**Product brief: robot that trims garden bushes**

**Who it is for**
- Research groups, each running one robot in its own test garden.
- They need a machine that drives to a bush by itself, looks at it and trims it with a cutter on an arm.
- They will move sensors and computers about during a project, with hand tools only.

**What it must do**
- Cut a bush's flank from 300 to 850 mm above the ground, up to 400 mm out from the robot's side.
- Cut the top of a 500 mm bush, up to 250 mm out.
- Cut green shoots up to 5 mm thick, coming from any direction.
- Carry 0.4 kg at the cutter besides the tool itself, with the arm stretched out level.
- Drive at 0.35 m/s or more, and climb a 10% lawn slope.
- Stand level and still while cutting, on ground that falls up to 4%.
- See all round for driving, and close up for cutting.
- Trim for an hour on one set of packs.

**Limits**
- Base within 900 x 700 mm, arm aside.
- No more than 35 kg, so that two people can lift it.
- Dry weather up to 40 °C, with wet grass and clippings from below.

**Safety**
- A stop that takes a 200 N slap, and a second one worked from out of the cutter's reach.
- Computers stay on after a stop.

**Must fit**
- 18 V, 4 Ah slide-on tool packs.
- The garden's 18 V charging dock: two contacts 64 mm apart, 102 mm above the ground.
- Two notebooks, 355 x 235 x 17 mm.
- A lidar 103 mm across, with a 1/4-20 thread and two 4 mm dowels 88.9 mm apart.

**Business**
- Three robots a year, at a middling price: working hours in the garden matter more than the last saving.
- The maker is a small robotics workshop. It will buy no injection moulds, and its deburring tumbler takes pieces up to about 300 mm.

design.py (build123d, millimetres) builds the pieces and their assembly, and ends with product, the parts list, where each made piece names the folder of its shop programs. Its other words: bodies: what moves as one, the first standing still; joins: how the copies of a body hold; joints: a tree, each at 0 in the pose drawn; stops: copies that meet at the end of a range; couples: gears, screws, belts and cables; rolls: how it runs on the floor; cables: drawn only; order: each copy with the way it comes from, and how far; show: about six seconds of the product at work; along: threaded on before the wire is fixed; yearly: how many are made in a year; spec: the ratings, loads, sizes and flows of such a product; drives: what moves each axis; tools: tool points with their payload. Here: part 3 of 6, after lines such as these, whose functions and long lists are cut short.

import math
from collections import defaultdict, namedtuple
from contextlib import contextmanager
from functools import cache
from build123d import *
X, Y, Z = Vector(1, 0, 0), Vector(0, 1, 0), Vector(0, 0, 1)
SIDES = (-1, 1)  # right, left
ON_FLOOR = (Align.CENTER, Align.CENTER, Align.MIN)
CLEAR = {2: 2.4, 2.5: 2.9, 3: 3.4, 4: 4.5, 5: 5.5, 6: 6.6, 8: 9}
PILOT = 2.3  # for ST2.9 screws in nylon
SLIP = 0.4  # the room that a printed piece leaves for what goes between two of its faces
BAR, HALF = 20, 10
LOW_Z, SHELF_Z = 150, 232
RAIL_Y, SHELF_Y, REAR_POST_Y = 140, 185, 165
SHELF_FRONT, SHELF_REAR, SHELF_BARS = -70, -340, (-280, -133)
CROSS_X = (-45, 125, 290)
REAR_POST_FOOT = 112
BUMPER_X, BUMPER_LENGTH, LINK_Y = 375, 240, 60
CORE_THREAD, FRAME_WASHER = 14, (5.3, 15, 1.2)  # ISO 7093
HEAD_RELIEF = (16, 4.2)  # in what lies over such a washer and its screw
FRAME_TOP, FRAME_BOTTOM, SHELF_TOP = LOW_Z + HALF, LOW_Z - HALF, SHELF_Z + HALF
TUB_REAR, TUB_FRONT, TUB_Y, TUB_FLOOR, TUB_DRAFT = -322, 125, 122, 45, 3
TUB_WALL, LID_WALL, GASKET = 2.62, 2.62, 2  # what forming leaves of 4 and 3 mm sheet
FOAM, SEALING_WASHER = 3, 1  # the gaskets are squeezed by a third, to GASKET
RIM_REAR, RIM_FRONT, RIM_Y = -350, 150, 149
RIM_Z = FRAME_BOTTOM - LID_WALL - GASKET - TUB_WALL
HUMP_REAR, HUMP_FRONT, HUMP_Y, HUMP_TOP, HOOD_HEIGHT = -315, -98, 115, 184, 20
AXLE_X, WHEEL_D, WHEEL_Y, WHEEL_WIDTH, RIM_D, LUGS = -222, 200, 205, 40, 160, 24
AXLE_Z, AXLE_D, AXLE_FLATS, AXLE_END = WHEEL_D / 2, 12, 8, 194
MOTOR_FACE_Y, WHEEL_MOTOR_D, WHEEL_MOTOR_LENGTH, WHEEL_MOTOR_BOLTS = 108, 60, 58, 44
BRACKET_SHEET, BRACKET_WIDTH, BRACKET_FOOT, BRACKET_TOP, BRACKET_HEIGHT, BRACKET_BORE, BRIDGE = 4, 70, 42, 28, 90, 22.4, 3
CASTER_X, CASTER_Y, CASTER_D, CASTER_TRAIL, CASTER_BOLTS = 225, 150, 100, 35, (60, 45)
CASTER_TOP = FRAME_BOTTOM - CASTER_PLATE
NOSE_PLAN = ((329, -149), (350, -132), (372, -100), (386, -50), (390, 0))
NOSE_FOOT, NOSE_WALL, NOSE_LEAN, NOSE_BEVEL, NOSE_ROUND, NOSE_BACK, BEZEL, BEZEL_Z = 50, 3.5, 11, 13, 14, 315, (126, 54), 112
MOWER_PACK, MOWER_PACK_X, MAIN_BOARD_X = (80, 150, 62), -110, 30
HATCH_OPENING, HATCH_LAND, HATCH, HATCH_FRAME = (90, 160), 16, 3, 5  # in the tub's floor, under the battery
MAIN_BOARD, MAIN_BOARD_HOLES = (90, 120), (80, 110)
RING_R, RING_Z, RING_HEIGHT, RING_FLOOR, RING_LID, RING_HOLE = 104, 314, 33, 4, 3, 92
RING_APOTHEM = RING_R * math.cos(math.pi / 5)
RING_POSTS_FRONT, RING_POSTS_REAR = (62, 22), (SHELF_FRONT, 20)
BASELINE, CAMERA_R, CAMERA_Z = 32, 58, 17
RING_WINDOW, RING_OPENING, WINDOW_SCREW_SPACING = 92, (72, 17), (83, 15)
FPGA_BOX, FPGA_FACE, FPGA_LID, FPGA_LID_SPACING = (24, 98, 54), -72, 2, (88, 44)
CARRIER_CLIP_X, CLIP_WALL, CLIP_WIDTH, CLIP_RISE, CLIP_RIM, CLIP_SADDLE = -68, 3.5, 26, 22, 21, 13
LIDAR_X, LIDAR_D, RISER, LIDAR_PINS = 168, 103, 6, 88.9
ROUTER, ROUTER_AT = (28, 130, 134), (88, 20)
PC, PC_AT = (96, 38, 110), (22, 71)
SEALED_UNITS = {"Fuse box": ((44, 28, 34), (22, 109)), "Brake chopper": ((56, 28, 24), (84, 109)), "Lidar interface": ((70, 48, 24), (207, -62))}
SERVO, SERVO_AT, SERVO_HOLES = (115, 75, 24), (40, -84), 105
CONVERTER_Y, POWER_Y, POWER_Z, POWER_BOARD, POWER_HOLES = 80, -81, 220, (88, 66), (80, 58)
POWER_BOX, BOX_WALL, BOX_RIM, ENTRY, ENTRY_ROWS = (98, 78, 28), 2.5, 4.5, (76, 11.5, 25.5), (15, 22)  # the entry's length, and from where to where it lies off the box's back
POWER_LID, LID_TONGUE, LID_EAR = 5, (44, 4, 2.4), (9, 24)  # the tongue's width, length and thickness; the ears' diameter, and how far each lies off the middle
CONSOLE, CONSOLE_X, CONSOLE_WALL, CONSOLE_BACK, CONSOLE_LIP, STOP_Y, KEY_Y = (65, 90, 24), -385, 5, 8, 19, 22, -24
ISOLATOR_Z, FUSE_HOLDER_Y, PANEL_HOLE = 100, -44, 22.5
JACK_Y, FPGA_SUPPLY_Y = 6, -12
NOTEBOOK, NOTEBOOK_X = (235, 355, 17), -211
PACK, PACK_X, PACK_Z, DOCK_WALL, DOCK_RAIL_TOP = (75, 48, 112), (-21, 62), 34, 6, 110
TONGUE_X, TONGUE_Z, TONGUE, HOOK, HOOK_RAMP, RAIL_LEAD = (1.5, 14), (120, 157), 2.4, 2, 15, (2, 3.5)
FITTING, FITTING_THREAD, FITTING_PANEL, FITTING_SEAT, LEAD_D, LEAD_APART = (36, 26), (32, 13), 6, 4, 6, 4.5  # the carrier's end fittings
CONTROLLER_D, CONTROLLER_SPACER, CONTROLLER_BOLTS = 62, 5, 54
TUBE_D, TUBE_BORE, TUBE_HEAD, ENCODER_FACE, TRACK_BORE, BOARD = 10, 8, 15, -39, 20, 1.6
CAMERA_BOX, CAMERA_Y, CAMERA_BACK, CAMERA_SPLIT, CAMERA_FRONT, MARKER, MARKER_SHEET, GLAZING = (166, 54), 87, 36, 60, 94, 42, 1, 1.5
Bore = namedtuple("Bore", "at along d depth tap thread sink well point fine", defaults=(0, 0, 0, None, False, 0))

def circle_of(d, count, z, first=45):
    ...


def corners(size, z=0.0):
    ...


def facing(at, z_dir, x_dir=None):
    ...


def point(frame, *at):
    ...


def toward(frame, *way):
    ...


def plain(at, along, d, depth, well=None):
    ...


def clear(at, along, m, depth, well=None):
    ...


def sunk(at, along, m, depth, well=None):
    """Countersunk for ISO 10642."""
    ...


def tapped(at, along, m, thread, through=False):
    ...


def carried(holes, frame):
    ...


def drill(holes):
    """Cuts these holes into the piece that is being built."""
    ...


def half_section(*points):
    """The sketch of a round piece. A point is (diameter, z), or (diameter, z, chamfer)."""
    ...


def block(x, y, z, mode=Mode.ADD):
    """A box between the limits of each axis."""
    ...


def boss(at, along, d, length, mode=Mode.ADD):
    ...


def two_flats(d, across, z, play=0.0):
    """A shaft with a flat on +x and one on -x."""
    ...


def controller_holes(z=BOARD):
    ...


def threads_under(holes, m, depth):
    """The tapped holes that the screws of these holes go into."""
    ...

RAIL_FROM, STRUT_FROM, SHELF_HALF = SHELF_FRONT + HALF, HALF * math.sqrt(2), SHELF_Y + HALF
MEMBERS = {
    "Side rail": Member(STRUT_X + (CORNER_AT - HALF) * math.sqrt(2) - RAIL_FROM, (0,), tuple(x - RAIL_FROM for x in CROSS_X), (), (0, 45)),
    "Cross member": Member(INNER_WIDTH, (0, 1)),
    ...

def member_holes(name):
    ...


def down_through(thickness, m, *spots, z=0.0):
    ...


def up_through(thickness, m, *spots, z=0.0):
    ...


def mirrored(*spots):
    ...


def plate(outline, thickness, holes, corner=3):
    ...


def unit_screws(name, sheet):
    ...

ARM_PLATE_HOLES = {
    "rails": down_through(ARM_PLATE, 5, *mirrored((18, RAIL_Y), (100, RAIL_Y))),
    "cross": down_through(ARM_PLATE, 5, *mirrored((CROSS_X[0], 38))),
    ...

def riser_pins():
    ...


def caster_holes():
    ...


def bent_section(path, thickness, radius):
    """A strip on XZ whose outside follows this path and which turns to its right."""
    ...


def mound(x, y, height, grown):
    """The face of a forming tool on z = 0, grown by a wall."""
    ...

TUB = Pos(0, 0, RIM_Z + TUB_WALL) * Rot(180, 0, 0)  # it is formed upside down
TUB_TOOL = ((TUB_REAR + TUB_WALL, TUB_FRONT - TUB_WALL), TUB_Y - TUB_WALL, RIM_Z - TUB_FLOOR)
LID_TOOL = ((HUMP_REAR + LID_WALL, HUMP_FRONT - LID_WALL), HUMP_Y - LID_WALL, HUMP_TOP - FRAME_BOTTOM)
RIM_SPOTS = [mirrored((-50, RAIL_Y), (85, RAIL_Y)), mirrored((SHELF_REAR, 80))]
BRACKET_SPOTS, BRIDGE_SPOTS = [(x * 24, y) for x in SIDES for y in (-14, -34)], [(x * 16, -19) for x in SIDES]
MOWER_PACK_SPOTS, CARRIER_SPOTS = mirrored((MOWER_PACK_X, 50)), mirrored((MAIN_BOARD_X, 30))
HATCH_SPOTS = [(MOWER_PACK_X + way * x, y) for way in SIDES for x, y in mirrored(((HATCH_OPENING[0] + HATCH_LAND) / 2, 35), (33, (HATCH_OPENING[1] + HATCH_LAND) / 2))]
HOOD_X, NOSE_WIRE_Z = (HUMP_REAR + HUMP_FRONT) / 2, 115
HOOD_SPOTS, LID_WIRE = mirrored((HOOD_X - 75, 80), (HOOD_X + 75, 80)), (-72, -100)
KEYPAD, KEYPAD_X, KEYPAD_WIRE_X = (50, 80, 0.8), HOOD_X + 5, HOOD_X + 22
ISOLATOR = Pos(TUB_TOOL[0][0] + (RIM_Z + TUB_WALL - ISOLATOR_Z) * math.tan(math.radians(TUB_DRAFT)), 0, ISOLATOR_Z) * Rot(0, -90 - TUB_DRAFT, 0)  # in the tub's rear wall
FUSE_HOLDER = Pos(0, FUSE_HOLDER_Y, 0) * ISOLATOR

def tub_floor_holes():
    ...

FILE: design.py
def tub_holes():
    walls = [plain((AXLE_X, s * (TUB_Y + 2), AXLE_Z), -s * Y, 20, 9) for s in SIDES] + [plain((TUB_FRONT + 2, 0, NOSE_WIRE_Z), -X, 12, 8)]
    walls += [h for at in (ISOLATOR, FUSE_HOLDER) for h in carried([plain((0, 0, TUB_WALL + 1), -Z, PANEL_HOLE, TUB_WALL + 2)], at)]
    return carried(up_through(TUB_WALL, 5, *sum(RIM_SPOTS, []), z=RIM_Z) + sum(tub_floor_holes(), []) + walls, TUB.inverse())


def lid_holes():
    leads = [plain((*LID_WIRE, 0), Z, 12, LID_WALL), plain((KEYPAD_WIRE_X, 0, LID_TOOL[2]), Z, 12, LID_WALL)]
    return up_through(LID_WALL, 5, *sum(RIM_SPOTS, [])) + up_through(LID_WALL, 3, *HOOD_SPOTS, z=LID_TOOL[2]) + leads


def hatch_outline(grown, z=0.0):
    with BuildSketch(Plane.XY.offset(z)) as outline:
        with Locations((MOWER_PACK_X, 0)):
            RectangleRounded(HATCH_OPENING[0] + 2 * grown, HATCH_OPENING[1] + 2 * grown, 8 + grown / 2)
    return outline.sketch


def formed(tool, wall, holes, opening=None):
    with BuildPart() as shell:
        add(mound(*tool, wall))
        add(mound(*tool, 0), mode=Mode.SUBTRACT)
        block((RIM_REAR, RIM_FRONT), (-RIM_Y, RIM_Y), (0, 200), Mode.INTERSECT)
        if opening:
            extrude(opening, 2 * wall, both=True, mode=Mode.SUBTRACT)
        drill(holes)
    return shell.part


@cache
def make_tub():
    return formed(TUB_TOOL, TUB_WALL, tub_holes(), hatch_outline(0, TUB_TOOL[2]))


def hatch_holes():
    return up_through(HATCH, 4, *HATCH_SPOTS, *MOWER_PACK_SPOTS)


@cache
def make_hatch():
    """The battery stands on it. With the legs run out, the two drop clear of the tub"""
    with BuildPart() as hatch:
        extrude(hatch_outline(HATCH_LAND), HATCH)
        drill(hatch_holes())
    return hatch.part


def hatch_threads():
    return [tapped((x, y, 0), Z, 4, HATCH_FRAME, through=True) for x, y in HATCH_SPOTS]


def hatch_ring(thickness, holes):
    with BuildPart() as ring:
        extrude(hatch_outline(HATCH_LAND), thickness)
        extrude(hatch_outline(0), thickness, mode=Mode.SUBTRACT)
        drill(holes)
    return ring.part


@cache
def make_hatch_frame():
    """Stiffens the floor round the opening, and takes the hatch's screws"""
    return hatch_ring(HATCH_FRAME, hatch_threads())


@cache
def make_hatch_gasket():
    return hatch_ring(FOAM, [plain((x, y, 0), Z, 9.4, FOAM) for x, y in HATCH_SPOTS])  # round the spacers that the screws clamp


@cache
def make_tub_lid():
    return formed(LID_TOOL, LID_WALL, lid_holes())


@cache
def make_gasket():
    with BuildPart() as gasket:
        with BuildSketch():
            with Locations(((RIM_REAR + RIM_FRONT) / 2, 0)):
                RectangleRounded(RIM_FRONT - RIM_REAR, 2 * RIM_Y, 3)
            with Locations(((TUB_REAR + TUB_FRONT) / 2, 0)):
                RectangleRounded(TUB_FRONT - TUB_REAR + 8, 2 * TUB_Y + 8, 34, mode=Mode.SUBTRACT)
        extrude(amount=FOAM)
        drill([plain((x, y, 0), Z, 12.4, FOAM) for x, y in sum(RIM_SPOTS, [])])  # round the spacers that the screws clamp
    return gasket.part


@cache
def make_grommet(bore, *leads):
    with BuildPart() as grommet:
        revolve(half_section((0, -1.5), (12, -1.5), (14, 0), (12.9, 0), (12.9, LID_WALL), (16, LID_WALL), (16, LID_WALL + 1.5), (0, LID_WALL + 1.5)), Axis.Z)
        drill([plain((0, y, -1.5), Z, bore, LID_WALL + 3) for y in leads])
    return grommet.part


def hood_outline():
    with BuildSketch() as outline:
        with Locations((HOOD_X, 0)):
            RectangleRounded(192, 204, 24)
    return outline.sketch


@cache
def make_hood_gasket():
    with BuildPart() as gasket:
        with BuildSketch():
            add(hood_outline())
            with Locations((HOOD_X, 0)):
                RectangleRounded(136, 184, 10, mode=Mode.SUBTRACT)
        extrude(amount=FOAM)
        drill([plain((x, y, 0), Z, 8.4, FOAM) for x, y in HOOD_SPOTS])  # the hood's bosses stand on the lid
    return gasket.part


@cache
def make_keypad_hood():
    with BuildPart() as hood:
        with BuildSketch():
            add(hood_outline())
        extrude(amount=HOOD_HEIGHT, taper=8)
        fillet(hood.edges().group_by(Axis.Z)[-1], 9)
        offset(amount=-2, openings=hood.faces().sort_by(Axis.Z)[0])
        with BuildSketch():  # the land for the gasket
            offset(hood_outline(), -1)
            offset(hood_outline(), -9, mode=Mode.SUBTRACT)
        extrude(amount=2)
        for x, y in HOOD_SPOTS:
            boss((x, y, HOOD_HEIGHT - 1), -Z, 8, HOOD_HEIGHT + GASKET - 1.1)  # they stop 0.1 short of the formed lid's crown
        with Locations((KEYPAD_X, 0, HOOD_HEIGHT - KEYPAD[2])):
            Box(*KEYPAD, align=ON_FLOOR, mode=Mode.SUBTRACT)
        drill([plain((x, y, -GASKET), Z, PILOT, 12) for x, y in HOOD_SPOTS] + [plain((KEYPAD_WIRE_X, 0, HOOD_HEIGHT), -Z, 8, 4)])
    return hood.part


@cache
def make_keypad():
    """A display and five keys on one membrane."""
    with BuildPart() as keypad:
        Box(KEYPAD[0] - 0.4, KEYPAD[1] - 0.4, KEYPAD[2], align=ON_FLOOR)
        block((0, 20), (-30, 30), (KEYPAD[2], KEYPAD[2] + 1.5))
        for k in range(-2, 3):
            boss((-12, 14 * k, KEYPAD[2]), Z, 10, 0.8)
    return keypad.part


BRACKET_AXLE, BRACKET_RADIUS = AXLE_Z - TUB_FLOOR - TUB_WALL, 4
BRACKET_PATH = [(-BRACKET_FOOT, 0), (BRACKET_SHEET, 0), (BRACKET_SHEET, BRACKET_HEIGHT), (-BRACKET_TOP, BRACKET_HEIGHT)]


def wheel_motor_bolts():
    return [clear(p, -Z, 4, BRACKET_SHEET) for p in circle_of(WHEEL_MOTOR_BOLTS, 4, BRACKET_SHEET)]


MOTOR_ON_BRACKET = facing((0, 0, BRACKET_AXLE), X, Z)


def bracket_threads():
    return ([tapped((y, x, 0), Z, 4, BRACKET_SHEET, through=True) for x, y in BRACKET_SPOTS]
            + [tapped((y, x, BRACKET_HEIGHT), -Z, 4, BRACKET_SHEET, through=True) for x, y in BRIDGE_SPOTS])


@cache
def make_motor_bracket():
    with BuildPart() as bracket:
        extrude(bent_section(BRACKET_PATH[::-1], BRACKET_SHEET, BRACKET_RADIUS), BRACKET_WIDTH / 2, both=True)
        drill(carried(wheel_motor_bolts() + [plain((0, 0, 0), Z, BRACKET_BORE, BRACKET_SHEET)], MOTOR_ON_BRACKET) + bracket_threads())
    return bracket.part


BRIDGE_SCREWS = down_through(BRIDGE, 4, *mirrored(*[(x, MOTOR_FACE_Y + y) for x, y in BRIDGE_SPOTS]))


@cache
def make_motor_bridge():
    """Holds the two brackets apart, so that the wheels' overhang doesn't bend the tub's floor"""
    x, y = 25, MOTOR_FACE_Y - 10
    return plate([(-x, -y), (x, -y), (x, y), (-x, y)], BRIDGE, BRIDGE_SCREWS)


@cache
def make_axle_seal():
    inside = TUB_TOOL[1] - MOTOR_FACE_Y - (RIM_Z + TUB_WALL - AXLE_Z) * math.tan(math.radians(TUB_DRAFT))
    outside = inside + TUB_WALL
    with BuildPart() as seal:
        revolve(half_section((AXLE_D + 1, inside - 2.5), (19.5, inside - 2.5), (22.4, inside), (21, inside), (21, outside), (26, outside), (26, outside + 2),
                             (16, outside + 2),
                             (14, outside + 6), (AXLE_D - 0.3, outside + 6), (AXLE_D + 1, outside + 2)), Axis.Z)
    return seal.part


def wheel_motor_threads():
    return threads_under(wheel_motor_bolts(), 4, 9)

@cache
def make_wheel_motor():
    with BuildPart() as motor:
        revolve(half_section((0, -WHEEL_MOTOR_LENGTH), (WHEEL_MOTOR_D - 6, -WHEEL_MOTOR_LENGTH, 2), (WHEEL_MOTOR_D - 6, -32), (WHEEL_MOTOR_D, -32, 0.5),
                             (WHEEL_MOTOR_D, 0, 0.5), (22, 0),
                             (22, 5, 0.5), (AXLE_D + 0.1, 5), (AXLE_D + 0.1, -25), (0, -25)), Axis.Z)
        drill(wheel_motor_threads())
    return motor.part


AXLE_LENGTH, HUB_LENGTH = AXLE_END - MOTOR_FACE_Y, 36
AXLE_THREAD = tapped((0, 0, AXLE_LENGTH), -Z, 5, 13)


@cache
def make_wheel_axle():
    with BuildPart() as axle:
        boss((0, 0, -24.9), Z, AXLE_D, AXLE_LENGTH - HUB_LENGTH - 1 + 24.9)
        extrude(two_flats(AXLE_D, AXLE_FLATS, AXLE_LENGTH), -HUB_LENGTH - 1, dir=Z)
        drill([AXLE_THREAD])
    return axle.part


HUB_FLOOR = AXLE_END - WHEEL_Y
HUB_SCREW = clear((0, 0, HUB_FLOOR + 5), -Z, 5, 5, well=(18, 8))


def spoke_windows(grown):
    with BuildSketch() as window:
        Circle(RIM_D / 2 - 7 + grown)
        with Locations((76, 0)):
            Circle(46 + grown, mode=Mode.INTERSECT)
        fillet(window.vertices().filter_by(lambda v: abs(v.Y) > 20), 7 + grown)
    return [Rot(0, 0, 50 + 120 * k) * window.sketch for k in range(3)]


@cache
def make_wheel():
    """Its outer face is z = 0."""
    width = WHEEL_WIDTH - 2
    with BuildPart() as wheel:
        revolve(half_section((0, -width), (RIM_D, -width, 1), (RIM_D, 0, 2), (0, 0)), Axis.Z)
        with BuildSketch(Plane.XY.offset(-3)):
            Circle(RIM_D / 2 - 5)
            add(spoke_windows(2.5), mode=Mode.SUBTRACT)
            Circle(14, mode=Mode.SUBTRACT)
            with PolarLocations(RIM_D / 4, 3, 110):
                Rectangle(RIM_D / 2, 3, mode=Mode.SUBTRACT)
        extrude(amount=-width, mode=Mode.SUBTRACT)
        boss((0, 0, -3), -Z, 28, HUB_LENGTH - HUB_FLOOR - 3)
        for window in spoke_windows(0):
            extrude(window, -width, dir=Z, mode=Mode.SUBTRACT)
        extrude(two_flats(AXLE_D, AXLE_FLATS, HUB_FLOOR, 0.2), -HUB_LENGTH, dir=Z, mode=Mode.SUBTRACT)
        drill([HUB_SCREW])
    return wheel.part


@cache
def make_hub_cap():
    plug = HUB_SCREW.well[0] + 1.2
    with BuildPart() as cap:
        revolve(half_section((0, -1.5), (13, -1.5), (13, -4.5), (plug, -4.5, 1), (plug, 0), (20, 0), (20, 1.2, 0.6), (0, 1.2)), Axis.Z)
    return cap.part


@cache
def make_tread():
    base = WHEEL_D - 12
    with BuildPart() as tread:
        revolve(half_section((RIM_D + 0.2, 2 - WHEEL_WIDTH), (RIM_D + 5, 2 - WHEEL_WIDTH), (RIM_D + 5, -5), (base - 6, -5), (base - 6, -WHEEL_WIDTH),
                             (base, -WHEEL_WIDTH, 1), (base, -1, 3), (RIM_D + 0.2, -1)), Axis.Z)
        for row, start in enumerate((-WHEEL_WIDTH, -WHEEL_WIDTH / 2 - 3)):
            with BuildSketch(Plane.XY.offset(start)):
                with PolarLocations(0, LUGS, row * 180 / LUGS):
                    Polygon((base / 2 - 2, -7), (WHEEL_D / 2, -2.5), (WHEEL_D / 2, 2.5), (base / 2 - 2, 7), align=None)
            extrude(amount=WHEEL_WIDTH / 2 - 1)
    return tread.part


CASTER_AXLE, FORK_GAP = Vector(CASTER_TRAIL, 0, CASTER_D / 2 - CASTER_TOP), 40


@cache
def make_caster_top():
    with BuildPart() as top:
        with BuildSketch():
            RectangleRounded(CASTER_BOLTS[0] + 16, CASTER_BOLTS[1] + 16, 6)
        extrude(amount=-3)
        revolve(half_section((0, -3), (0, -19), (22, -19), (22, -16.1), (14, -16.1), (14, -9), (44, -9), (50, -3)), Axis.Z)
        drill(caster_holes())
    return top.part


@cache
def make_caster_fork():
    x, z = CASTER_AXLE.X, CASTER_AXLE.Z
    with BuildPart() as fork:
        revolve(half_section((14.1, -16), (56, -16), (56, -9.1, 3), (14.1, -9.1)), Axis.Z)
        for y in SIDES:
            with BuildSketch(Plane.XZ.offset(y * (FORK_GAP / 2 + 1.5))):
                Polygon((-16, -13), (x - 11, z - 3), (x, z), (x + 11.4, z), (x, -40), (16, -13), align=None)
                with Locations((x, z)):
                    Circle(11.4)
            extrude(amount=1.5, both=True)
        boss(CASTER_AXLE - Y * (FORK_GAP / 2), Y, 12, FORK_GAP)
        boss(CASTER_AXLE - Y * 30, Y, 8.4, 60, Mode.SUBTRACT)
    return fork.part


@cache
def make_caster_hub():
    half = [(20, 19.7), (22, 6), (62, 6), (68, 14), (76, 14), (76, 11), (70, 11)]
    with BuildPart() as hub:
        revolve(half_section((12.1, 19.7), *half, *[(d, -z) for d, z in half[::-1]], (12.1, -19.7)), Axis.Z)
    return hub.part


@cache
def make_caster_tyre():
    with BuildPart() as tyre:
        with BuildSketch(Plane.XZ):
            with BuildLine():
                Polyline((CASTER_D / 2 - 5, 15), (38.1, 14), (38.1, 10.9), (35, 10.9), (35, -10.9), (38.1, -10.9), (38.1, -14), (CASTER_D / 2 - 5, -15))
                ThreePointArc((CASTER_D / 2 - 5, -15), (CASTER_D / 2, 0), (CASTER_D / 2 - 5, 15))
            make_face()
        revolve(axis=Axis.Z)
    return tyre.part


def mower_pack_threads():
    return [tapped((x, y, 0), Z, 4, 9) for x, y in MOWER_PACK_SPOTS]


PACK_SOCKETS = {"battery": (MOWER_PACK_X - 20, -24), "thermistor": (MOWER_PACK_X + 10, -44)}


@cache
def make_mower_battery():
    """Two keyed sockets lie in its top"""
    with BuildPart() as pack:
        with Locations((MOWER_PACK_X, 0, 0)):
            Box(*MOWER_PACK, align=ON_FLOOR)
        fillet(pack.edges().filter_by(Axis.Z), 8)
        for (x, y), size in zip(PACK_SOCKETS.values(), ((6, 11), (5, 7))):
            with Locations((x, y, MOWER_PACK[2] - 6)):
                Box(*size, 6, align=ON_FLOOR, mode=Mode.SUBTRACT)
            boss((x + size[0] / 2, y, MOWER_PACK[2]), -Z, 2, 6, Mode.SUBTRACT)
        drill(mower_pack_threads())
    return pack.part


def board_holes(spacing):
    return [plain(p, -Z, 3.2, BOARD) for p in corners(spacing, BOARD)]


@cache
def make_square_board(size, spacing):
    with BuildPart() as board:
        with BuildSketch():
            RectangleRounded(*size, 2)
        extrude(amount=BOARD)
        drill(board_holes(spacing))
    return board.part


@cache
def make_controller_board():
    with BuildPart() as board:
        Cylinder(CONTROLLER_D / 2, BOARD, align=ON_FLOOR)
        drill(controller_holes())
    return board.part


STANDOFF = 10


@cache
def make_main_carrier():
    feet = [plain((x - MAIN_BOARD_X, y, 0), Z, PILOT, 7) for x, y in CARRIER_SPOTS]
    with BuildPart() as carrier:
        with BuildSketch():
            RectangleRounded(*MAIN_BOARD, 4)
        extrude(amount=3)
        for p in corners(MAIN_BOARD_HOLES):
            boss(p, Z, 7, STANDOFF)
        for h in feet:
            boss(h.at, Z, 7, 7)
        drill([plain(p, -Z, PILOT, 9) for p in corners(MAIN_BOARD_HOLES, STANDOFF)] + feet)
    return carrier.part


POWER_CARRIER_HOLES = down_through(3, 5, *[(x * 22, SHELF_Z - POWER_Z) for x in SIDES])


# Where the plugs and terminals stand on the power board, in two rows, and the lead of each
POWER_PLUGS = {"supply": (-29, -27.5), "12 V": (-17.5, -27.5), "stop": (-3.5, -28.5), "relays": (11.5, -28.5), "mower": (25.5, -28.5),
               "right front": (-35, -18), "right rear": (-19, -18), "left rear": (-3, -18), "left front": (13, -18), "bus": (28, -18), "cutter": (39, -18)}
THIN_LEADS, TWELVE_VOLTS = ("12 V", "relays", "bus", "cutter"), {"FPGA": -5, "router": -1, "PC": 3, "lidar": 7}  # four leads share that terminal, side by side


def entry_hole(name, aside=0.0):
    x, y = POWER_PLUGS[name]
    return plain((0.85 * x + aside, -POWER_BOX[1] / 2 - 1.5, ENTRY_ROWS[y > -20]), Y, 3 if name in THIN_LEADS else 4, BOX_WALL + 3)


def box_section(wall, z):
    with BuildSketch(Plane.XY.offset(z)) as section:
        RectangleRounded(POWER_BOX[0] - 2 * wall, POWER_BOX[1] - 2 * wall, max(4 - wall, 1))
    return section.sketch


@cache
def make_power_gasket():
    with BuildPart() as gasket:
        extrude(box_section(0, 0), FOAM)
        extrude(box_section(BOX_RIM, 0), FOAM, mode=Mode.SUBTRACT)
    return gasket.part


BOX_END, LID_UNDER = POWER_BOX[0] / 2, POWER_BOX[2] + GASKET
POWER_COVER_SCREWS = down_through(POWER_LID, 3, *mirrored((-BOX_END - LID_EAR[0] / 2, LID_EAR[1])), z=LID_UNDER)


@cache
def make_power_box():
    """It keeps board and leads, which enter from below. The lid hooks in at the end beside the arm, and is screwed at the free end"""
    rim, (wide, long, thick) = POWER_BOX[2], LID_TONGUE
    with BuildPart() as box:
        extrude(box_section(0, 0), rim)
        extrude(box_section(BOX_WALL, 3), rim - 3 - BOX_WALL, mode=Mode.SUBTRACT)
        extrude(box_section(BOX_RIM, 3), rim, mode=Mode.SUBTRACT)
        for p in corners(POWER_HOLES):
            boss(p, Z, 7, STANDOFF)
        for h in POWER_COVER_SCREWS:
            boss((h.at.X, h.at.Y, LID_UNDER), -Z, LID_EAR[0] - 0.6, 12)
            block((h.at.X, 1 - BOX_END), (h.at.Y - 4, h.at.Y + 4), (LID_UNDER - 12, rim))
        with BuildSketch(Plane.XZ):
            top, under = LID_UNDER + POWER_LID, LID_UNDER + thick
            Polygon((BOX_END - 1, rim - 8), (BOX_END + 2.5, rim - 5), (BOX_END + 2.5, top - 2), (BOX_END + 0.5, top), (BOX_END - long + 0.5, top), (BOX_END - long + 0.5, under + 0.6),
                    (BOX_END - long + 1.5, under), (BOX_END + 0.2, under), (BOX_END + 0.2, rim), (BOX_END - 1, rim), align=None)
        extrude(amount=wide / 2, both=True)
        block((-ENTRY[0] / 2, ENTRY[0] / 2), (-POWER_BOX[1] / 2, BOX_WALL - POWER_BOX[1] / 2), ENTRY[1:], Mode.SUBTRACT)
        drill([plain(p, -Z, PILOT, 9) for p in corners(POWER_HOLES, STANDOFF)] + POWER_CARRIER_HOLES + [plain(h.at - Z * POWER_LID, -Z, 4, 6) for h in POWER_COVER_SCREWS])
    return box.part


@cache
def make_power_cover():
    """With its two screws out it slides away from the arm, and bares fuse, relay and plugs."""
    (wide, long, thick), top = LID_TONGUE, LID_UNDER + POWER_LID
    with BuildPart() as cover:
        with BuildSketch(Plane.XY.offset(LID_UNDER)):
            RectangleRounded(*POWER_BOX[:2], 4)
            with Locations(*[(-BOX_END, h.at.Y) for h in POWER_COVER_SCREWS]):
                SlotOverall(2 * LID_EAR[0], LID_EAR[0])
        extrude(amount=POWER_LID)
        chamfer(cover.edges().group_by(Axis.Z)[-1], 0.8)
        block((BOX_END - long, BOX_END), (-wide / 2 - 0.3, wide / 2 + 0.3), (LID_UNDER + thick, top), Mode.SUBTRACT)
        drill(POWER_COVER_SCREWS)
    return cover.part


@cache
def make_cable_entry():
    half, wall = ENTRY[0] / 2, -POWER_BOX[1] / 2
    with BuildPart() as entry:
        block((-half - 2, half + 2), (wall - 1.5, wall), (ENTRY[1] - 2, ENTRY[2] + 2))
        block((-half - 0.3, half + 0.3), (wall, wall + BOX_WALL), (ENTRY[1] - 0.3, ENTRY[2] + 0.3))
        drill([entry_hole(name) for name in POWER_PLUGS if name != "12 V"] + [entry_hole("12 V", aside) for aside in TWELVE_VOLTS.values()])
    return entry.part


def nose_body(grown, foot=NOSE_FOOT):
    """All that lies behind the nose's face, which leans in toward the ground and is bevelled at the top."""
    sections = []
    for z, back in ((foot, NOSE_LEAN), (FRAME_BOTTOM - NOSE_BEVEL, 0), (FRAME_BOTTOM, NOSE_BEVEL)):
        points = [(x + grown - back, y, z) for x, y in NOSE_PLAN + tuple((x, -y) for x, y in NOSE_PLAN[-2::-1])]
        sections.append(Wire([Edge.make_spline(points), *Wire.make_polygon([points[-1], (270, -NOSE_PLAN[0][1], z), (270, NOSE_PLAN[0][1], z), points[0]], close=False).edges()]))
    return Solid.make_loft(sections, ruled=True)


def rounded_nose(inset):
    body = nose_body(-inset, NOSE_FOOT + inset)
    return body.fillet(NOSE_ROUND - inset, [max(body.edges().group_by(Axis.Z)[0], key=lambda edge: edge.length)])


NOSE_HOLES = up_through(3, 5, *mirrored((345, LINK_Y)), z=FRAME_BOTTOM - 3)
WINDOW_Y, WINDOW, WINDOW_FLOOR, WINDOW_Z = 32, (34, 20), 370, 102


def window_box(side, wall, x, mode):
    block(x, (side * WINDOW_Y - WINDOW[0] / 2 - wall, side * WINDOW_Y + WINDOW[0] / 2 + wall), (WINDOW_Z - WINDOW[1] / 2 - wall, WINDOW_Z + WINDOW[1] / 2 + wall), mode)


@cache
def make_nose():
    with BuildPart() as nose:
        add(rounded_nose(0))
        add(rounded_nose(NOSE_WALL) & Solid.make_box(200, 400, FRAME_BOTTOM - 3, Plane(origin=(250, -200, 0))), mode=Mode.SUBTRACT)
        add(nose_body(-NOSE_ROUND - 4, NOSE_FOOT - 5) & Solid.make_box(200, 400, NOSE_FOOT + NOSE_ROUND, Plane(origin=(250, -200, 0))), mode=Mode.SUBTRACT)
        block((250, 335), (-200, 200), (FRAME_BOTTOM - 3, FRAME_TOP), Mode.SUBTRACT)
        block((250, NOSE_BACK), (-200, 200), (0, FRAME_TOP), Mode.SUBTRACT)  # the casters swivel behind it
        with BuildSketch(Plane.XZ):  # the wall's two ends are cut square
            end = NOSE_PLAN[0][0] - 1
            Polygon((250, NOSE_FOOT), (end - NOSE_LEAN, NOSE_FOOT), (end, FRAME_BOTTOM - NOSE_BEVEL), (end - NOSE_BEVEL, FRAME_BOTTOM), (250, FRAME_BOTTOM), align=None)
        extrude(amount=200, both=True, mode=Mode.SUBTRACT)
        for side in SIDES:
            window_box(side, 2.2, (360, 400), Mode.SUBTRACT)
        drill(NOSE_HOLES)
    return nose.part


@cache
def make_contact_bezel():
    """Its top follows the nose's bevel."""
    with BuildPart() as bezel:
        with BuildSketch(Plane.YZ.offset(360)):
            with Locations((0, BEZEL_Z)):
                RectangleRounded(*BEZEL, 4)
        extrude(amount=40)
        add(nose_body(0.1), mode=Mode.SUBTRACT)
        for side in SIDES:
            window_box(side, 2, (WINDOW_FLOOR - 2, 400), Mode.ADD)
        add(nose_body(3), mode=Mode.INTERSECT)
        for side in SIDES:
            window_box(side, 0, (WINDOW_FLOOR, 400), Mode.SUBTRACT)
        drill([plain((WINDOW_FLOOR, side * WINDOW_Y, WINDOW_Z), -X, CLEAR[4], 2) for side in SIDES])
    return bezel.part


@cache
def make_charging_contact():
    with BuildPart() as contact:
        block((0, 2), (-WINDOW[0] / 2 + 0.3, WINDOW[0] / 2 - 0.3), (-WINDOW[1] / 2 + 0.3, WINDOW[1] / 2 - 0.3))
        boss((0, 0, 0), -X, 4, 6)
    return contact.part


# ---------------------------------------------------------------- camera ring and equipment

RING_FACES = [Rot(0, 0, 72 * k) for k in range(5)]
FPGA = Rot(0, 0, FPGA_FACE) * Pos(RING_APOTHEM + 1 - FPGA_BOX[0] / 2, 0, 0)
STEREO_SINK = 0.3  # each camera board stands in a groove of the ring's floor, so that the lid clears it
RING_POST_SCREWS = [sunk((x, y, RING_FLOOR - STEREO_SINK), -Z, 5, RING_FLOOR - STEREO_SINK, well=(11.4, 30)) for x, y in mirrored(RING_POSTS_FRONT, RING_POSTS_REAR)]
RING_LID_SCREWS = [plain(p, -Z, 3.2, RING_LID) for p in circle_of(2 * RING_R - 24, 5, RING_HEIGHT, 36)]
FPGA_SCREWS = [plain((-7, y * 43, RING_FLOOR), -Z, 3.2, RING_FLOOR) for y in SIDES]
FPGA_LID_SCREWS = [plain(p, -Z, 3.2, FPGA_LID) for p in corners(FPGA_LID_SPACING, FPGA_LID)]
ON_FPGA_BOX = facing((FPGA_BOX[0] / 2 - FPGA_LID, 0, -FPGA_BOX[2] / 2), X, Y)
WINDOW_SCREWS = [plain(p, -Z, 3.2, GLAZING) for p in corners(WINDOW_SCREW_SPACING, GLAZING)]
RING_WINDOWS = [face * facing((RING_APOTHEM - GLAZING, 0, CAMERA_Z), X, Y) for face in RING_FACES]
WINDOW_HEIGHT = 2 * (RING_HEIGHT - RING_LID - CAMERA_Z)
CLIP_SCREW = RING_LID_SCREWS[2]._replace(at=RING_LID_SCREWS[2].at + Z * CLIP_WALL, depth=CLIP_WALL)
CLIP_FACE = facing((CARRIER_CLIP_X, CLIP_WIDTH / 2 - FITTING_PANEL, RING_HEIGHT + CLIP_RISE), -Y, Z)
CLIP_UNDER_SCREWS = [plain((CARRIER_CLIP_X + 15, y * (CLIP_WIDTH - FITTING_PANEL) / 2, RING_HEIGHT - RING_LID), Z, 3.2, RING_LID) for y in SIDES]
STEREO_BOARD = BASELINE + 24


def pentagon(wall, z):
    with BuildSketch(Plane.XY.offset(z)) as outline:
        RegularPolygon(RING_APOTHEM - wall, 5, major_radius=False, rotation=36)
        fillet(outline.vertices(), 6 - wall)
        Circle(RING_HOLE / 2 + wall * 0.8, mode=Mode.SUBTRACT)
    return outline.sketch


@cache
def make_camera_ring():
    top = RING_HEIGHT - RING_LID
    with BuildPart() as ring:
        extrude(pentagon(0, 0), top)
        extrude(pentagon(3, RING_FLOOR), top, mode=Mode.SUBTRACT)
        for h in RING_LID_SCREWS:
            boss(h.at - Z * RING_LID, -Z, 7, top - 1)
        with Locations(*RING_FACES):
            block((CAMERA_R - 2.5, CAMERA_R + 4), (STEREO_BOARD / 2 - 2, STEREO_BOARD / 2 + 2.5), (1, top))
            block((CAMERA_R - 2.5, CAMERA_R + 4), (2 - STEREO_BOARD / 2, -STEREO_BOARD / 2 - 2.5), (1, top))
            block((CAMERA_R - 0.1, CAMERA_R + BOARD + 0.1), (-STEREO_BOARD / 2 - 0.1, STEREO_BOARD / 2 + 0.1), (RING_FLOOR - STEREO_SINK, top), Mode.SUBTRACT)
        window_screws = [h for frame in RING_WINDOWS for h in carried(WINDOW_SCREWS, frame)]
        for h in window_screws:
            boss(h.at + h.along * GLAZING, h.along, 7, 10)
        with Locations(*RING_WINDOWS):
            Box(RING_WINDOW, WINDOW_HEIGHT, GLAZING, align=ON_FLOOR, mode=Mode.SUBTRACT)
            Box(*RING_OPENING, 6, mode=Mode.SUBTRACT)
        drill(RING_POST_SCREWS + [h._replace(d=PILOT, depth=10.3) for h in window_screws] + [h._replace(d=PILOT, depth=11) for h in RING_LID_SCREWS]
              + carried(FPGA_SCREWS + [plain((-4, y * 34, 0), Z, 6, RING_FLOOR) for y in SIDES], FPGA))
    return ring.part


@cache
def make_ring_window():
    with BuildPart() as window:
        with BuildSketch():
            RectangleRounded(RING_WINDOW - 0.5, WINDOW_HEIGHT - 0.5, 1)
        extrude(amount=GLAZING)
        drill(WINDOW_SCREWS)
    return window.part


@cache
def make_carrier_clip():
    """A saddle with an upright eye, which holds the fitting at the carrier's fixed end on the ring's lid."""
    across = (-CLIP_WIDTH / 2, CLIP_WIDTH / 2)
    with BuildPart() as clip:
        block((CARRIER_CLIP_X - CLIP_RIM, CARRIER_CLIP_X + CLIP_RIM), across, (RING_HEIGHT, RING_HEIGHT + CLIP_SADDLE))
        block((CLIP_SCREW.at.X - 5, CARRIER_CLIP_X), across, (RING_HEIGHT, CLIP_SCREW.at.Z))
        boss(CLIP_FACE.position, -Y, FITTING[0] + 0.6, CLIP_WIDTH, Mode.SUBTRACT)
        with BuildSketch(Plane(CLIP_FACE)):
            Circle(CLIP_RIM)
            Rectangle(CLIP_RISE, 2 * CLIP_RIM, align=(Align.MAX, Align.CENTER))
        extrude(amount=-FITTING_PANEL)
        boss(CLIP_FACE.position, Y, FITTING_THREAD[0] + 0.5, FITTING_PANEL, Mode.SUBTRACT)
        drill([CLIP_SCREW] + [h._replace(d=PILOT, depth=10) for h in CLIP_UNDER_SCREWS])
    return clip.part


@cache
def make_ring_lid():
    with BuildPart() as lid:
        extrude(pentagon(0, RING_HEIGHT - RING_LID), RING_LID)
        drill(RING_LID_SCREWS + CLIP_UNDER_SCREWS)
    return lid.part


@cache
def make_stereo_pair():
    """Two board cameras with M12 lenses."""
    with BuildPart() as pair:
        block((CAMERA_R, CAMERA_R + BOARD), (-STEREO_BOARD / 2, STEREO_BOARD / 2), (RING_FLOOR, RING_HEIGHT - RING_LID - 0.1))
        for y in (-BASELINE / 2, BASELINE / 2):
            block((CAMERA_R + BOARD, CAMERA_R + 11), (y - 8, y + 8), (CAMERA_Z - 8, CAMERA_Z + 8))
            boss((CAMERA_R + 11, y, CAMERA_Z), X, 14, 11.5)
            boss((CAMERA_R + 21.5, y, CAMERA_Z), X, 10, 1, Mode.SUBTRACT)
    return pair.part


@cache
def make_fpga_box():
    deep, wide, high = FPGA_BOX
    with BuildPart() as box:
        with Locations((0, 0, -high)):
            Box(deep, wide, high, align=ON_FLOOR)
        fillet(box.edges().filter_by(Axis.Z), 2)
        block((2 - deep / 2, deep / 2 - 2), (-38, 38), (2 - high, 0), Mode.SUBTRACT)
        block((2.9, 3.1 + BOARD), (-39.6, 39.6), (2 - high, 0), Mode.SUBTRACT)
        block((-9.7, 2.7), (JACK_Y - 7.5, JACK_Y + 7.5), (-high, 2 - high), Mode.SUBTRACT)  # an RJ45 plug passes with its latch
        block((deep / 2 - FPGA_LID, deep), (-wide, wide), (-high, 0), Mode.SUBTRACT)
        drill([h._replace(d=PILOT, depth=14) for h in FPGA_SCREWS] + [h._replace(d=PILOT, depth=10.5) for h in carried(FPGA_LID_SCREWS, ON_FPGA_BOX)]
              + [plain((0, FPGA_SUPPLY_Y, -high), Z, 4, 2)])
    return box.part


@cache
def make_fpga_lid():
    """With a crease along each diagonal."""
    with BuildPart() as lid:
        with BuildSketch():
            RectangleRounded(*FPGA_BOX[1:], 2)
        extrude(amount=FPGA_LID)
        with BuildSketch(Plane.XY.offset(FPGA_LID)):
            for way in SIDES:
                SlotOverall(math.hypot(*FPGA_LID_SPACING) - 10, 1.2, rotation=way * math.degrees(math.atan2(*FPGA_LID_SPACING[::-1])))
        extrude(amount=-0.5, mode=Mode.SUBTRACT)
        drill(FPGA_LID_SCREWS)
    return lid.part


@cache
def make_fpga_module():
    with BuildPart() as module:
        block((3, 3 + BOARD), (-39.5, 39.5), (2 - FPGA_BOX[2], -0.1))
        block((-2, 3), (-28, -4), (-38, -14))
        block((-9.8, 3), (JACK_Y - 8, JACK_Y + 8), (2 - FPGA_BOX[2], 23 - FPGA_BOX[2]))
        block((-7.6, 0.6), (JACK_Y - 6, JACK_Y + 6), (2 - FPGA_BOX[2], 14 - FPGA_BOX[2]), Mode.SUBTRACT)
    return module.part


LIDAR_THREAD = Bore(Vector(), Z, 5.1, 10, 6.35, 8.5)


@cache
def make_lidar(section):
    """Its base, window and cap."""
    outline = {"base": [(0, 0), (LIDAR_D, 0, 1), (LIDAR_D, 19, 0.5), (0, 19)], "window": [(0, 19), (LIDAR_D - 2, 19), (LIDAR_D - 2, 57), (0, 57)],
               "cap": [(0, 57), (LIDAR_D, 57, 0.5), (LIDAR_D, 72, 3), (0, 72)]}[section]
    with BuildPart() as lidar:
        revolve(half_section(*outline), Axis.Z)
        if section == "base":
            drill([LIDAR_THREAD] + [plain((h.at.X, h.at.Y, 0), Z, 4.1, 5) for h in riser_pins()])
    return lidar.part


def unit_threads(name):
    return [tapped((h.at.X, h.at.Y, 0), Z, 4, 8) for h in ARM_PLATE_HOLES.get(name) or unit_screws(name, 0)]


@cache
def make_sealed_unit(name):
    """The chopper has cooling fins, the others a lid"""
    (long, wide, high), (x, y) = SEALED_UNITS[name]
    with BuildPart() as unit:
        with Locations((x, y)):
            Box(long, wide, high, align=ON_FLOOR)
        fillet(unit.edges().filter_by(Axis.Z), 3)
        if name == "Brake chopper":
            for k in range(-2, 3):
                block((x - long, x + long), (y + 4.5 * k - 1.4, y + 4.5 * k + 1.4), (high - 8, high), Mode.SUBTRACT)
        else:
            with BuildSketch(Plane.XY.offset(high - 8)):
                with Locations((x, y)):
                    Rectangle(long + 2, wide + 2)
                    RectangleRounded(long - 1.6, wide - 1.6, 2.2, mode=Mode.SUBTRACT)
            extrude(amount=0.8, mode=Mode.SUBTRACT)
        drill(unit_threads(name))
    return unit.part


@cache
def make_router():
    x, y = ROUTER_AT
    with BuildPart() as router:
        with Locations(ROUTER_AT):
            Box(*ROUTER, align=ON_FLOOR)
        fillet(router.edges().filter_by(Axis.X), 5)
        for k in range(-7, 8):
            block((x - 9, x + 9), (y + 7 * k - 1, y + 7 * k + 1), (ROUTER[2] - 1.5, ROUTER[2]), Mode.SUBTRACT)
        for k in range(-8, 9):
            block((x + ROUTER[0] / 2 - 1.5, x + ROUTER[0]), (y + 5 * k - 1, y + 5 * k + 1), (ROUTER[2] - 16, ROUTER[2] - 7), Mode.SUBTRACT)
        for k in range(5):
            block((x - 6, x + 6), (y + ROUTER[1] / 2 - 6, y + ROUTER[1] / 2), (26 + 20 * k, 40 + 20 * k), Mode.SUBTRACT)
        block((x - 3, x - 1), (y - ROUTER[1] / 2, y - ROUTER[1] / 2 + 1), (8, ROUTER[2] - 8), Mode.SUBTRACT)
        drill(unit_threads("router"))
    return router.part


@cache
def make_mini_pc():
    x, y = PC_AT
    with BuildPart() as pc:
        with Locations(PC_AT):
            Box(*PC, align=ON_FLOOR)
        fillet(pc.edges().filter_by(Axis.Y), 6)
        for k in range(4):
            block((x - 35 + 20 * k, x - 25 + 20 * k), (y - 7, y + 7), (PC[2] - 6, PC[2]), Mode.SUBTRACT)
        for k in range(9):
            block((x - 36, x + 36), (y + PC[1] / 2 - 2, y + PC[1] / 2), (14 + 10 * k, 17 + 10 * k), Mode.SUBTRACT)
        drill(unit_threads("pc"))
    return pc.part


SERVO_SCREWS = down_through(3, 4, *[(s * SERVO_HOLES / 2, 0) for s in SIDES])


@cache
def make_servo_controller():
    with BuildPart() as servo:
        Box(SERVO[0], SERVO[1], 3, align=ON_FLOOR)
        Box(SERVO[0] - 22, SERVO[1], SERVO[2], align=ON_FLOOR)
        block((-40, 40), (-SERVO[1] / 2, 12 - SERVO[1] / 2), (14, SERVO[2]), Mode.SUBTRACT)
        drill(SERVO_SCREWS)
    return servo.part


CONVERTER_SCREWS, CONVERTER_OUTLET = down_through(3, 5, (-24, 0), (24, 0)), Vector(29, -46, 32)


@cache
def make_converter():
    with BuildPart() as converter:
        block((-42, 42), (-56, 9), (0, 3))
        block((-42, 42), (-56, -9), (3, 24))
        for k in range(-5, 6):
            block((8 * k - 1, 8 * k + 1), (-56, -9), (24, 32))
        boss(CONVERTER_OUTLET, -Z, 14, 8)
        drill(CONVERTER_SCREWS)
    return converter.part


MODULE_SCREWS = down_through(3, 5, (-35, 0), (35, 0))


@cache
def make_flanged_module(high, deep):
    """A sealed unit with two lugs, which stands on a member's side"""
    with BuildPart() as unit:
        block((-26, 26), (-9, high - 9), (0, deep))
        fillet(unit.edges().filter_by(Axis.Z), 4)
        block((-42, 42), (-9, 9), (0, 3))
        drill(MODULE_SCREWS)
    return unit.part


@cache
def make_notebook():
    with BuildPart() as notebook:
        with BuildSketch():
            RectangleRounded(*NOTEBOOK[:2], 8)
        extrude(amount=NOTEBOOK[2])
        chamfer(notebook.edges().filter_by(Plane.XY), 1.5)
        with BuildSketch(Plane.XY.offset(NOTEBOOK[2] - 6)):
            Rectangle(NOTEBOOK[0] + 2, NOTEBOOK[1] + 2)
            RectangleRounded(NOTEBOOK[0] - 4, NOTEBOOK[1] - 4, 6, mode=Mode.SUBTRACT)
        extrude(amount=0.8, mode=Mode.SUBTRACT)
    return notebook.part


def holder_screw(side):
    return clear((SHELF_FRONT, side * (SHELF_Y - 17), SHELF_TOP + 5), -Z, 5, 5, well=(10.5, 30))


@cache
def make_notebook_holder(side):
    front, edge = NOTEBOOK_X + NOTEBOOK[0] / 2 + 0.3, NOTEBOOK[1] / 2 + 0.3
    with BuildPart() as holder:
        block((front - 12, RAIL_FROM), (side * (RAIL_Y + 12), side * (SHELF_Y + 2)), (SHELF_TOP, SHELF_TOP + 26))
        chamfer(holder.edges().group_by(Axis.Z)[-1], 2)
        block((front - 20, front), (0, side * edge), (SHELF_TOP, SHELF_TOP + 30), Mode.SUBTRACT)
        drill([holder_screw(side)])
    return holder.part


DOCK_SCREW = sunk((-8, 5, LOW_Z), -Y, 5, 5, well=(11.4, DOCK_WALL - 5))
DOCK_FOOT, CONTACT_Z, CONTACT_WIDTH, PACK_TOP, PACK_BACK = 48, DOCK_RAIL_TOP - 10, 23.8, PACK_Z + PACK[2], DOCK_WALL + 0.2


def rail_section(z, play, lead=0.0):
    """The T of the slide. With a lead it is that much wider a side, and its head thicker."""
    neck, head, under, face = 16 + play + lead, 21 + play + lead, DOCK_WALL + 3 - play - lead / 2, DOCK_WALL + 7 + play + max(lead, 0) / 2
    half = [(neck, DOCK_WALL), (neck, under), (head, under), (head, face)]
    return Face(Wire.make_polygon([(x, y, z) for x, y in half] + [(-x, y, z) for x, y in half[::-1]]))


@cache
def make_pack_dock():
    """The slide of an 18 V tool pack; y runs out from the rail's face. A square hook locks the pack until a thumb presses its tongue back"""
    (left, right), (root, tip), hook = TONGUE_X, TONGUE_Z, PACK_TOP + 0.2
    with BuildPart() as dock:
        block((-37, 37), (0, DOCK_WALL), (DOCK_FOOT, FRAME_TOP))
        fillet(dock.edges().filter_by(Axis.Y), 4)
        loft([rail_section(DOCK_FOOT, 0), rail_section(DOCK_RAIL_TOP - RAIL_LEAD[1], 0), rail_section(DOCK_RAIL_TOP, 0, -RAIL_LEAD[0])], ruled=True)
        for x in SIDES:
            block((x * 33, x * 37), (-1.5, 0), (LOW_Z - 2.85, LOW_Z + 2.85))
            block((x * 7.4, x * 8.6), (0, DOCK_WALL), (CONTACT_Z, DOCK_RAIL_TOP + 9.2), Mode.SUBTRACT)
        block((left - 1, right + 1), (0, DOCK_WALL), (root, FRAME_TOP), Mode.SUBTRACT)
        with BuildSketch(Plane.YZ.offset(left)):
            Polygon((DOCK_WALL - TONGUE - 1.5, root), (DOCK_WALL, root), (DOCK_WALL, hook), (PACK_BACK + HOOK, hook), (PACK_BACK + HOOK, hook + 0.8),
                    (DOCK_WALL, hook + 0.8 + (HOOK + 0.2) / math.tan(math.radians(HOOK_RAMP))), (DOCK_WALL, tip), (DOCK_WALL - TONGUE, tip), (DOCK_WALL - TONGUE, root + 2), align=None)
        extrude(amount=right - left, dir=X)
        half = (CONTACT_WIDTH + SLIP) / 2
        block((-half, half), (0, DOCK_WALL + 5.5), (CONTACT_Z, DOCK_RAIL_TOP + SLIP), Mode.SUBTRACT)  # the pack presses the contacts onto this pocket's floor
        drill([DOCK_SCREW] + [plain((x * abs(CROSS_X[0] - PACK_X[0]), 0, LOW_Z), Y, *HEAD_RELIEF) for x in SIDES])
    return dock.part


def contact_blades(mode):
    for x in SIDES:
        block((x * 7.6, x * 8.4), (DOCK_WALL + 1, DOCK_WALL + 5), (DOCK_RAIL_TOP, DOCK_RAIL_TOP + 9), mode)


@cache
def make_dock_contacts():
    with BuildPart() as contacts:
        block((-CONTACT_WIDTH / 2, CONTACT_WIDTH / 2), (0, DOCK_WALL + 5.4), (CONTACT_Z, DOCK_RAIL_TOP))
        contact_blades(Mode.ADD)
    return contacts.part


DIODE = (32, 10, 30)


@cache
def make_pack_diode():
    """Plugs onto the contacts from behind. Its fuse guards the lead, and its diode keeps a full pack from charging the others"""
    with BuildPart() as diode:
        with Locations((0, -DIODE[1] / 2, CONTACT_Z + 3)):
            Box(*DIODE)
        fillet(diode.edges().filter_by(Axis.Y), 2)
    return diode.part


PACK_FRONT, PACK_SEAM, PACK_COVER, PACK_BANDS = DOCK_WALL + PACK[1], DOCK_WALL + 22, 60, 6


@cache
def make_pack_case():
    """Its two cheeks, each with a sunk panel, stand beside the cover."""
    middle = PACK_Z + PACK[2] / 2
    with BuildPart() as pack:
        block((-PACK[0] / 2, PACK[0] / 2), (PACK_BACK, PACK_FRONT - 3), (PACK_Z, PACK_TOP))
        fillet(pack.edges().filter_by(Axis.X).group_by(Axis.Y)[-1], 14)
        chamfer(pack.edges().group_by(Axis.X)[0] + pack.edges().group_by(Axis.X)[-1], 3)
        block((-PACK_COVER / 2, PACK_COVER / 2), (PACK_SEAM, PACK_FRONT), (PACK_Z, PACK_TOP), Mode.SUBTRACT)
        for x in SIDES:
            with BuildSketch(Plane.YZ.offset(x * PACK[0] / 2)):
                Polygon((PACK_BACK + 7, middle - 45), (PACK_SEAM + 6, middle - 28), (PACK_SEAM + 6, middle + 28), (PACK_BACK + 7, middle + 45), align=None)
                with Locations((PACK_SEAM + 14, middle)):
                    RectangleRounded(8, 64, 2)
            extrude(amount=0.8, both=True, mode=Mode.SUBTRACT)
        loft([rail_section(PACK_Z, 0.2, RAIL_LEAD[0]), rail_section(PACK_Z + RAIL_LEAD[1], 0.2), rail_section(DOCK_RAIL_TOP, 0.2)], ruled=True, mode=Mode.SUBTRACT)
        contact_blades(Mode.SUBTRACT)
    return pack.part


@cache
def make_pack_cover():
    """It wraps over both ends, and has bands of cooling ribs."""
    pitch = (PACK[2] - 28) / PACK_BANDS
    with BuildPart() as cover:
        block((-PACK_COVER / 2, PACK_COVER / 2), (PACK_SEAM, PACK_FRONT - 1.5), (PACK_Z, PACK_TOP))
        fillet(cover.edges().filter_by(Axis.X).group_by(Axis.Y)[-1], 14)
        with BuildSketch(Plane.XZ.offset(-PACK_FRONT)):
            with Locations((0, PACK_Z + PACK[2] / 2)):
                with GridLocations(8, pitch, 7, PACK_BANDS):
                    Rectangle(5, pitch - 3)
        extrude(amount=1.5)
    return cover.part


TAIL_X, CONSOLE_TOP = SHELF_REAR - HALF, SHELF_TOP - 4
STOP, KEY_SWITCH = (Pos(CONSOLE_X, y, CONSOLE_TOP - CONSOLE_WALL) for y in (STOP_Y, KEY_Y))
STOP_SCREWS = down_through(CONSOLE_WALL, 5, *mirrored((SHELF_REAR, CONSOLE[1] / 2 - 12)), z=SHELF_TOP)


@cache
def make_stop_carrier():
    """A console at the tail, open below, on which the stop button is struck from above. It hangs on the shelf by a lip of its full width, and its back bears on the member"""
    deep, half, low = CONSOLE[0], CONSOLE[1] / 2, CONSOLE_TOP - CONSOLE[2]
    with BuildPart() as carrier:
        block((TAIL_X - deep, TAIL_X), (-half, half), (low, CONSOLE_TOP))
        fillet(carrier.edges().filter_by(Axis.Z).group_by(Axis.X)[0], 10)
        offset(amount=-CONSOLE_WALL, openings=carrier.faces().sort_by(Axis.Z)[0])
        with BuildSketch(Plane.XZ):
            back, top = TAIL_X - CONSOLE_BACK, SHELF_TOP + CONSOLE_WALL
            Polygon((back, low), (TAIL_X, low), (TAIL_X, SHELF_TOP), (TAIL_X + CONSOLE_LIP, SHELF_TOP), (TAIL_X + CONSOLE_LIP, top), (back, top),
                    (back + CONSOLE_TOP - top, CONSOLE_TOP), (back, CONSOLE_TOP - CONSOLE_WALL), align=None)
        extrude(amount=half, both=True)
        drill(STOP_SCREWS + [plain(at.position, Z, PANEL_HOLE, CONSOLE_WALL) for at in (STOP, KEY_SWITCH)])
    return carrier.part


@cache
def make_rotary_switch(panel):
    """For a 22 mm hole in a panel of this thickness, with a flat grip"""
    with BuildPart() as switch:
        revolve(half_section((0, -26), (19, -26, 1), (19, -8), (22, -8), (22, panel), (29, panel), (29, panel + 4, 1), (20, panel + 4), (20, panel + 7, 1), (0, panel + 7)), Axis.Z)
        block((-9, 9), (-1.5, 1.5), (panel + 7, panel + 18))
    return switch.part


@cache
def make_fuse_holder(panel):
    """For a 22 mm hole; the fuse comes out with the screw cap"""
    with BuildPart() as holder:
        revolve(half_section((0, -26), (19, -26, 1), (19, -8), (22, -8), (22, panel), (29, panel), (29, panel + 3, 1), (22, panel + 3), (22, panel + 15, 1), (0, panel + 15)), Axis.Z)
    return holder.part


@cache
def make_stop_button():
    with BuildPart() as button:
        head = [(22, 0), (30, 0), (30, 9, 1), (22, 9), (22, 16), (40, 16), (40, 23), (26, 28), (0, 29)]
        revolve(half_section((0, -26), (19, -26, 1), (19, -8), (22, -8), *[(d, CONSOLE_WALL + z, *edge) for d, z, *edge in head]), Axis.Z)
    return button.part

# ---------------------------------------------------------------- where each copy stands, in the order of assembly

places, bodies, joins, joints, couples, drives, stops, cables = defaultdict(list), {"frame": []}, [], [], [], [], [], []
benches, slots = [[]], {}
HOME = Location()


def place(piece, at, body="frame"):
    places[piece].append(at)
    copy = f"{piece}-{len(places[piece])}"
    bodies.setdefault(body, []).append(copy)
    return copy


def step(copies, way, travel, **more):
    benches[-1].append({"put": list(copies), **({"from": list(way), "travel": travel} if benches[-1] and way else {}), **more})


def put(piece, at, way=Z, travel=60, body="frame", join=None, **more):
    """One copy, brought in from way in its own coordinates. join: the copy that holds it, and how."""
    copy = place(piece, at, body)
    step([copy], way and toward(at, way), travel, **more)
    if join:
        joins.append([copy, *join])
    return copy


def put_unit(parts, at, way=Z, travel=60):
    """The parts of one bought unit: piece, body and, if another copy holds it, the join."""
    copies = [place(piece, at, body) for piece, body, *_ in parts]
    step(copies, toward(at, way), travel)
    joins.extend([copy, *part[2:]] for copy, part in zip(copies, parts) if part[2:])
    return copies


@contextmanager
def bench(name, way, travel, **more):
    """What is put together aside, and then brought in as one."""
    benches.append([])
    yield
    steps = benches.pop()
    benches[-1].append({"group": name, "steps": steps})
    step(["@" + name], way if len(benches[-1]) > 1 else None, travel, **more)


def fasten(screw, holes, frame=HOME, body="frame", travel=None):
    by_way = defaultdict(list)
    for h in carried(holes, frame):
        by_way[tuple(round(v, 6) for v in -h.along)].append(place(screw, facing(h.at, -h.along), body))
    for way, copies in by_way.items():
        step(copies, way, travel or float(screw.rpartition("x")[2]) + 5 + (holes[0].well or (0, 0))[1])
    return sum(by_way.values(), [])


def member(name, start, along, across, way, travel=60, frame=HOME):
    """A frame member. Its slot nuts slide in on the bench, as the later steps ask for them."""
    at = frame * facing(start, along, across)
    with bench(f"{name.lower()} {len(places[name]) + 1}", toward(frame, way), travel):
        copy = put(name, at)
        slots[copy] = (at, MEMBERS[name].length, benches[-1])
    return copy


def cross_screws(copy, axis, way, only=None):
    """Screws through this member, from that side, into the ends of those that butt on it. Their washers reach past the slot's lips."""
    at, holes = slots[copy][0], [h for h in member_holes(copy.rpartition("-")[0]) if not h.tap and h.along == -axis]
    holes = [h if h.along.dot(way) < 0 else h._replace(at=h.at + h.along * BAR, along=-h.along) for h in carried(holes, at) if only is None or only(h.at)]
    fasten("Frame washer", holes, travel=20)
    fasten("Button screw M5x30", [h._replace(at=h.at - h.along * FRAME_WASHER[2]) for h in holes])


def slot_nuts(holes, members, frame=HOME, grip=None):
    for h in carried(holes, frame):
        face = h.at + h.along * (grip or h.depth)
        off_axis = lambda copy: math.hypot(*tuple(p := point(slots[copy][0].inverse(), face))[:2]) + 1000 * (not 0 < p.Z < slots[copy][1])
        at, length, steps = slots[min(members, key=off_axis)]
        if len(steps) == 1:
            steps.append({"put": [], "from": list(toward(at, Z)), "travel": length + BAR})
        steps[1]["put"].append(place("Slot nut M5", facing(face, -h.along, toward(at, Z).cross(-h.along))))


def bolt(screw, holes, members, frame=HOME, grip=None):
    slot_nuts(holes, members, frame, grip)
    fasten(screw, holes, frame)


def fasten_sealed(screw, size, holes):
    """Screws through the tub's floor, each on a steel washer with a rubber lip that it squeezes by a fifth."""
    for h in holes:
        put_unit([(f"Sealing washer {size}", "frame"), (f"Sealing lip {size}", "frame")], facing(h.at, -h.along), Z, 10)
    fasten(screw, holes, Pos(0, 0, -SEALING_WASHER))


def hinge(name, on, moves, frame, axis=Z, **more):
    joints.append({"name": name, "type": "hinge", "on": on, "moves": moves, "at": list(frame.position), "axis": list(toward(frame, axis)), **more})


def cable(d, finish, *legs):
    """Each leg: a body, a frame and points in it."""
    cables.append({"d": d, "finish": finish, "through": [[body, list(point(frame, p))] for body, frame, *points in legs for p in points]})


# The frame
rails = [member("Side rail", (RAIL_FROM, -RAIL_Y, LOW_Z), X, Y, -Y)]
crosses = [member("Front cross member" if x == CROSS_X[2] else "Cross member", (x, HALF - RAIL_Y, LOW_Z), Y, X, Z) for x in CROSS_X]
rails.append(member("Side rail", (RAIL_FROM, RAIL_Y, LOW_Z), X, -Y, Y))
for side, rail in zip(SIDES, rails):
    cross_screws(rail, X, side * Y)
links = [member("Nose link", (CROSS_X[2] + HALF, side * LINK_Y, LOW_Z), X, Y, X) for side in SIDES]
cross_screws(crosses[2], X, -X)
bumper = member("Bumper bar", (BUMPER_X, -BUMPER_LENGTH / 2, LOW_Z), Y, X, X)
cross_screws(bumper, X, X)
shelf_posts = [member("Shelf post", (SHELF_FRONT, side * RAIL_Y, FRAME_BOTTOM), Z, X, -X) for side in SIDES]
for post in shelf_posts:
    cross_screws(post, X, -X)

with bench("shelf", Z, 130):
    shelf_rails = [member("Shelf rail", (SHELF_REAR + HALF, -SHELF_Y, SHELF_Z), X, Y, -Y)]
    shelf_bars = [member("Shelf bar", (x, HALF - SHELF_Y, SHELF_Z), Y, X, Z) for x in SHELF_BARS]
    shelf_rails.append(member("Shelf rail", (SHELF_REAR + HALF, SHELF_Y, SHELF_Z), X, Y, Y))
    for side, rail in zip(SIDES, shelf_rails):
        cross_screws(rail, X, side * Y)
    shelf_front = member("Shelf front", (SHELF_FRONT, -SHELF_HALF, SHELF_Z), Y, X, X)
    cross_screws(shelf_front, X, X)
    shelf_rear = member("Shelf rear", (SHELF_REAR, -SHELF_HALF, SHELF_Z), Y, X, -X)
    cross_screws(shelf_rear, X, -X)
    for side in SIDES:
        member("Rear ring post", (SHELF_FRONT, side * RING_POSTS_REAR[1], SHELF_TOP), Z, X, Z)
    cross_screws(shelf_front, Y, -Z, lambda p: abs(p.Y) < RAIL_Y / 2)
cross_screws(shelf_front, Y, Z, lambda p: abs(p.Y) > RAIL_Y / 2)

with bench("tail", -Z, 120):
    tail = member("Tail cross member", (SHELF_REAR, HALF - REAR_POST_Y, LOW_Z), Y, X, Z)
    rear_posts = [member("Rear post", (SHELF_REAR, side * REAR_POST_Y, REAR_POST_FOOT), Z, X, side * Y) for side in SIDES]
    for side, post in zip(SIDES, rear_posts):
        cross_screws(post, Y, side * Y)
HAND = {-1: "Right", 1: "Left"}
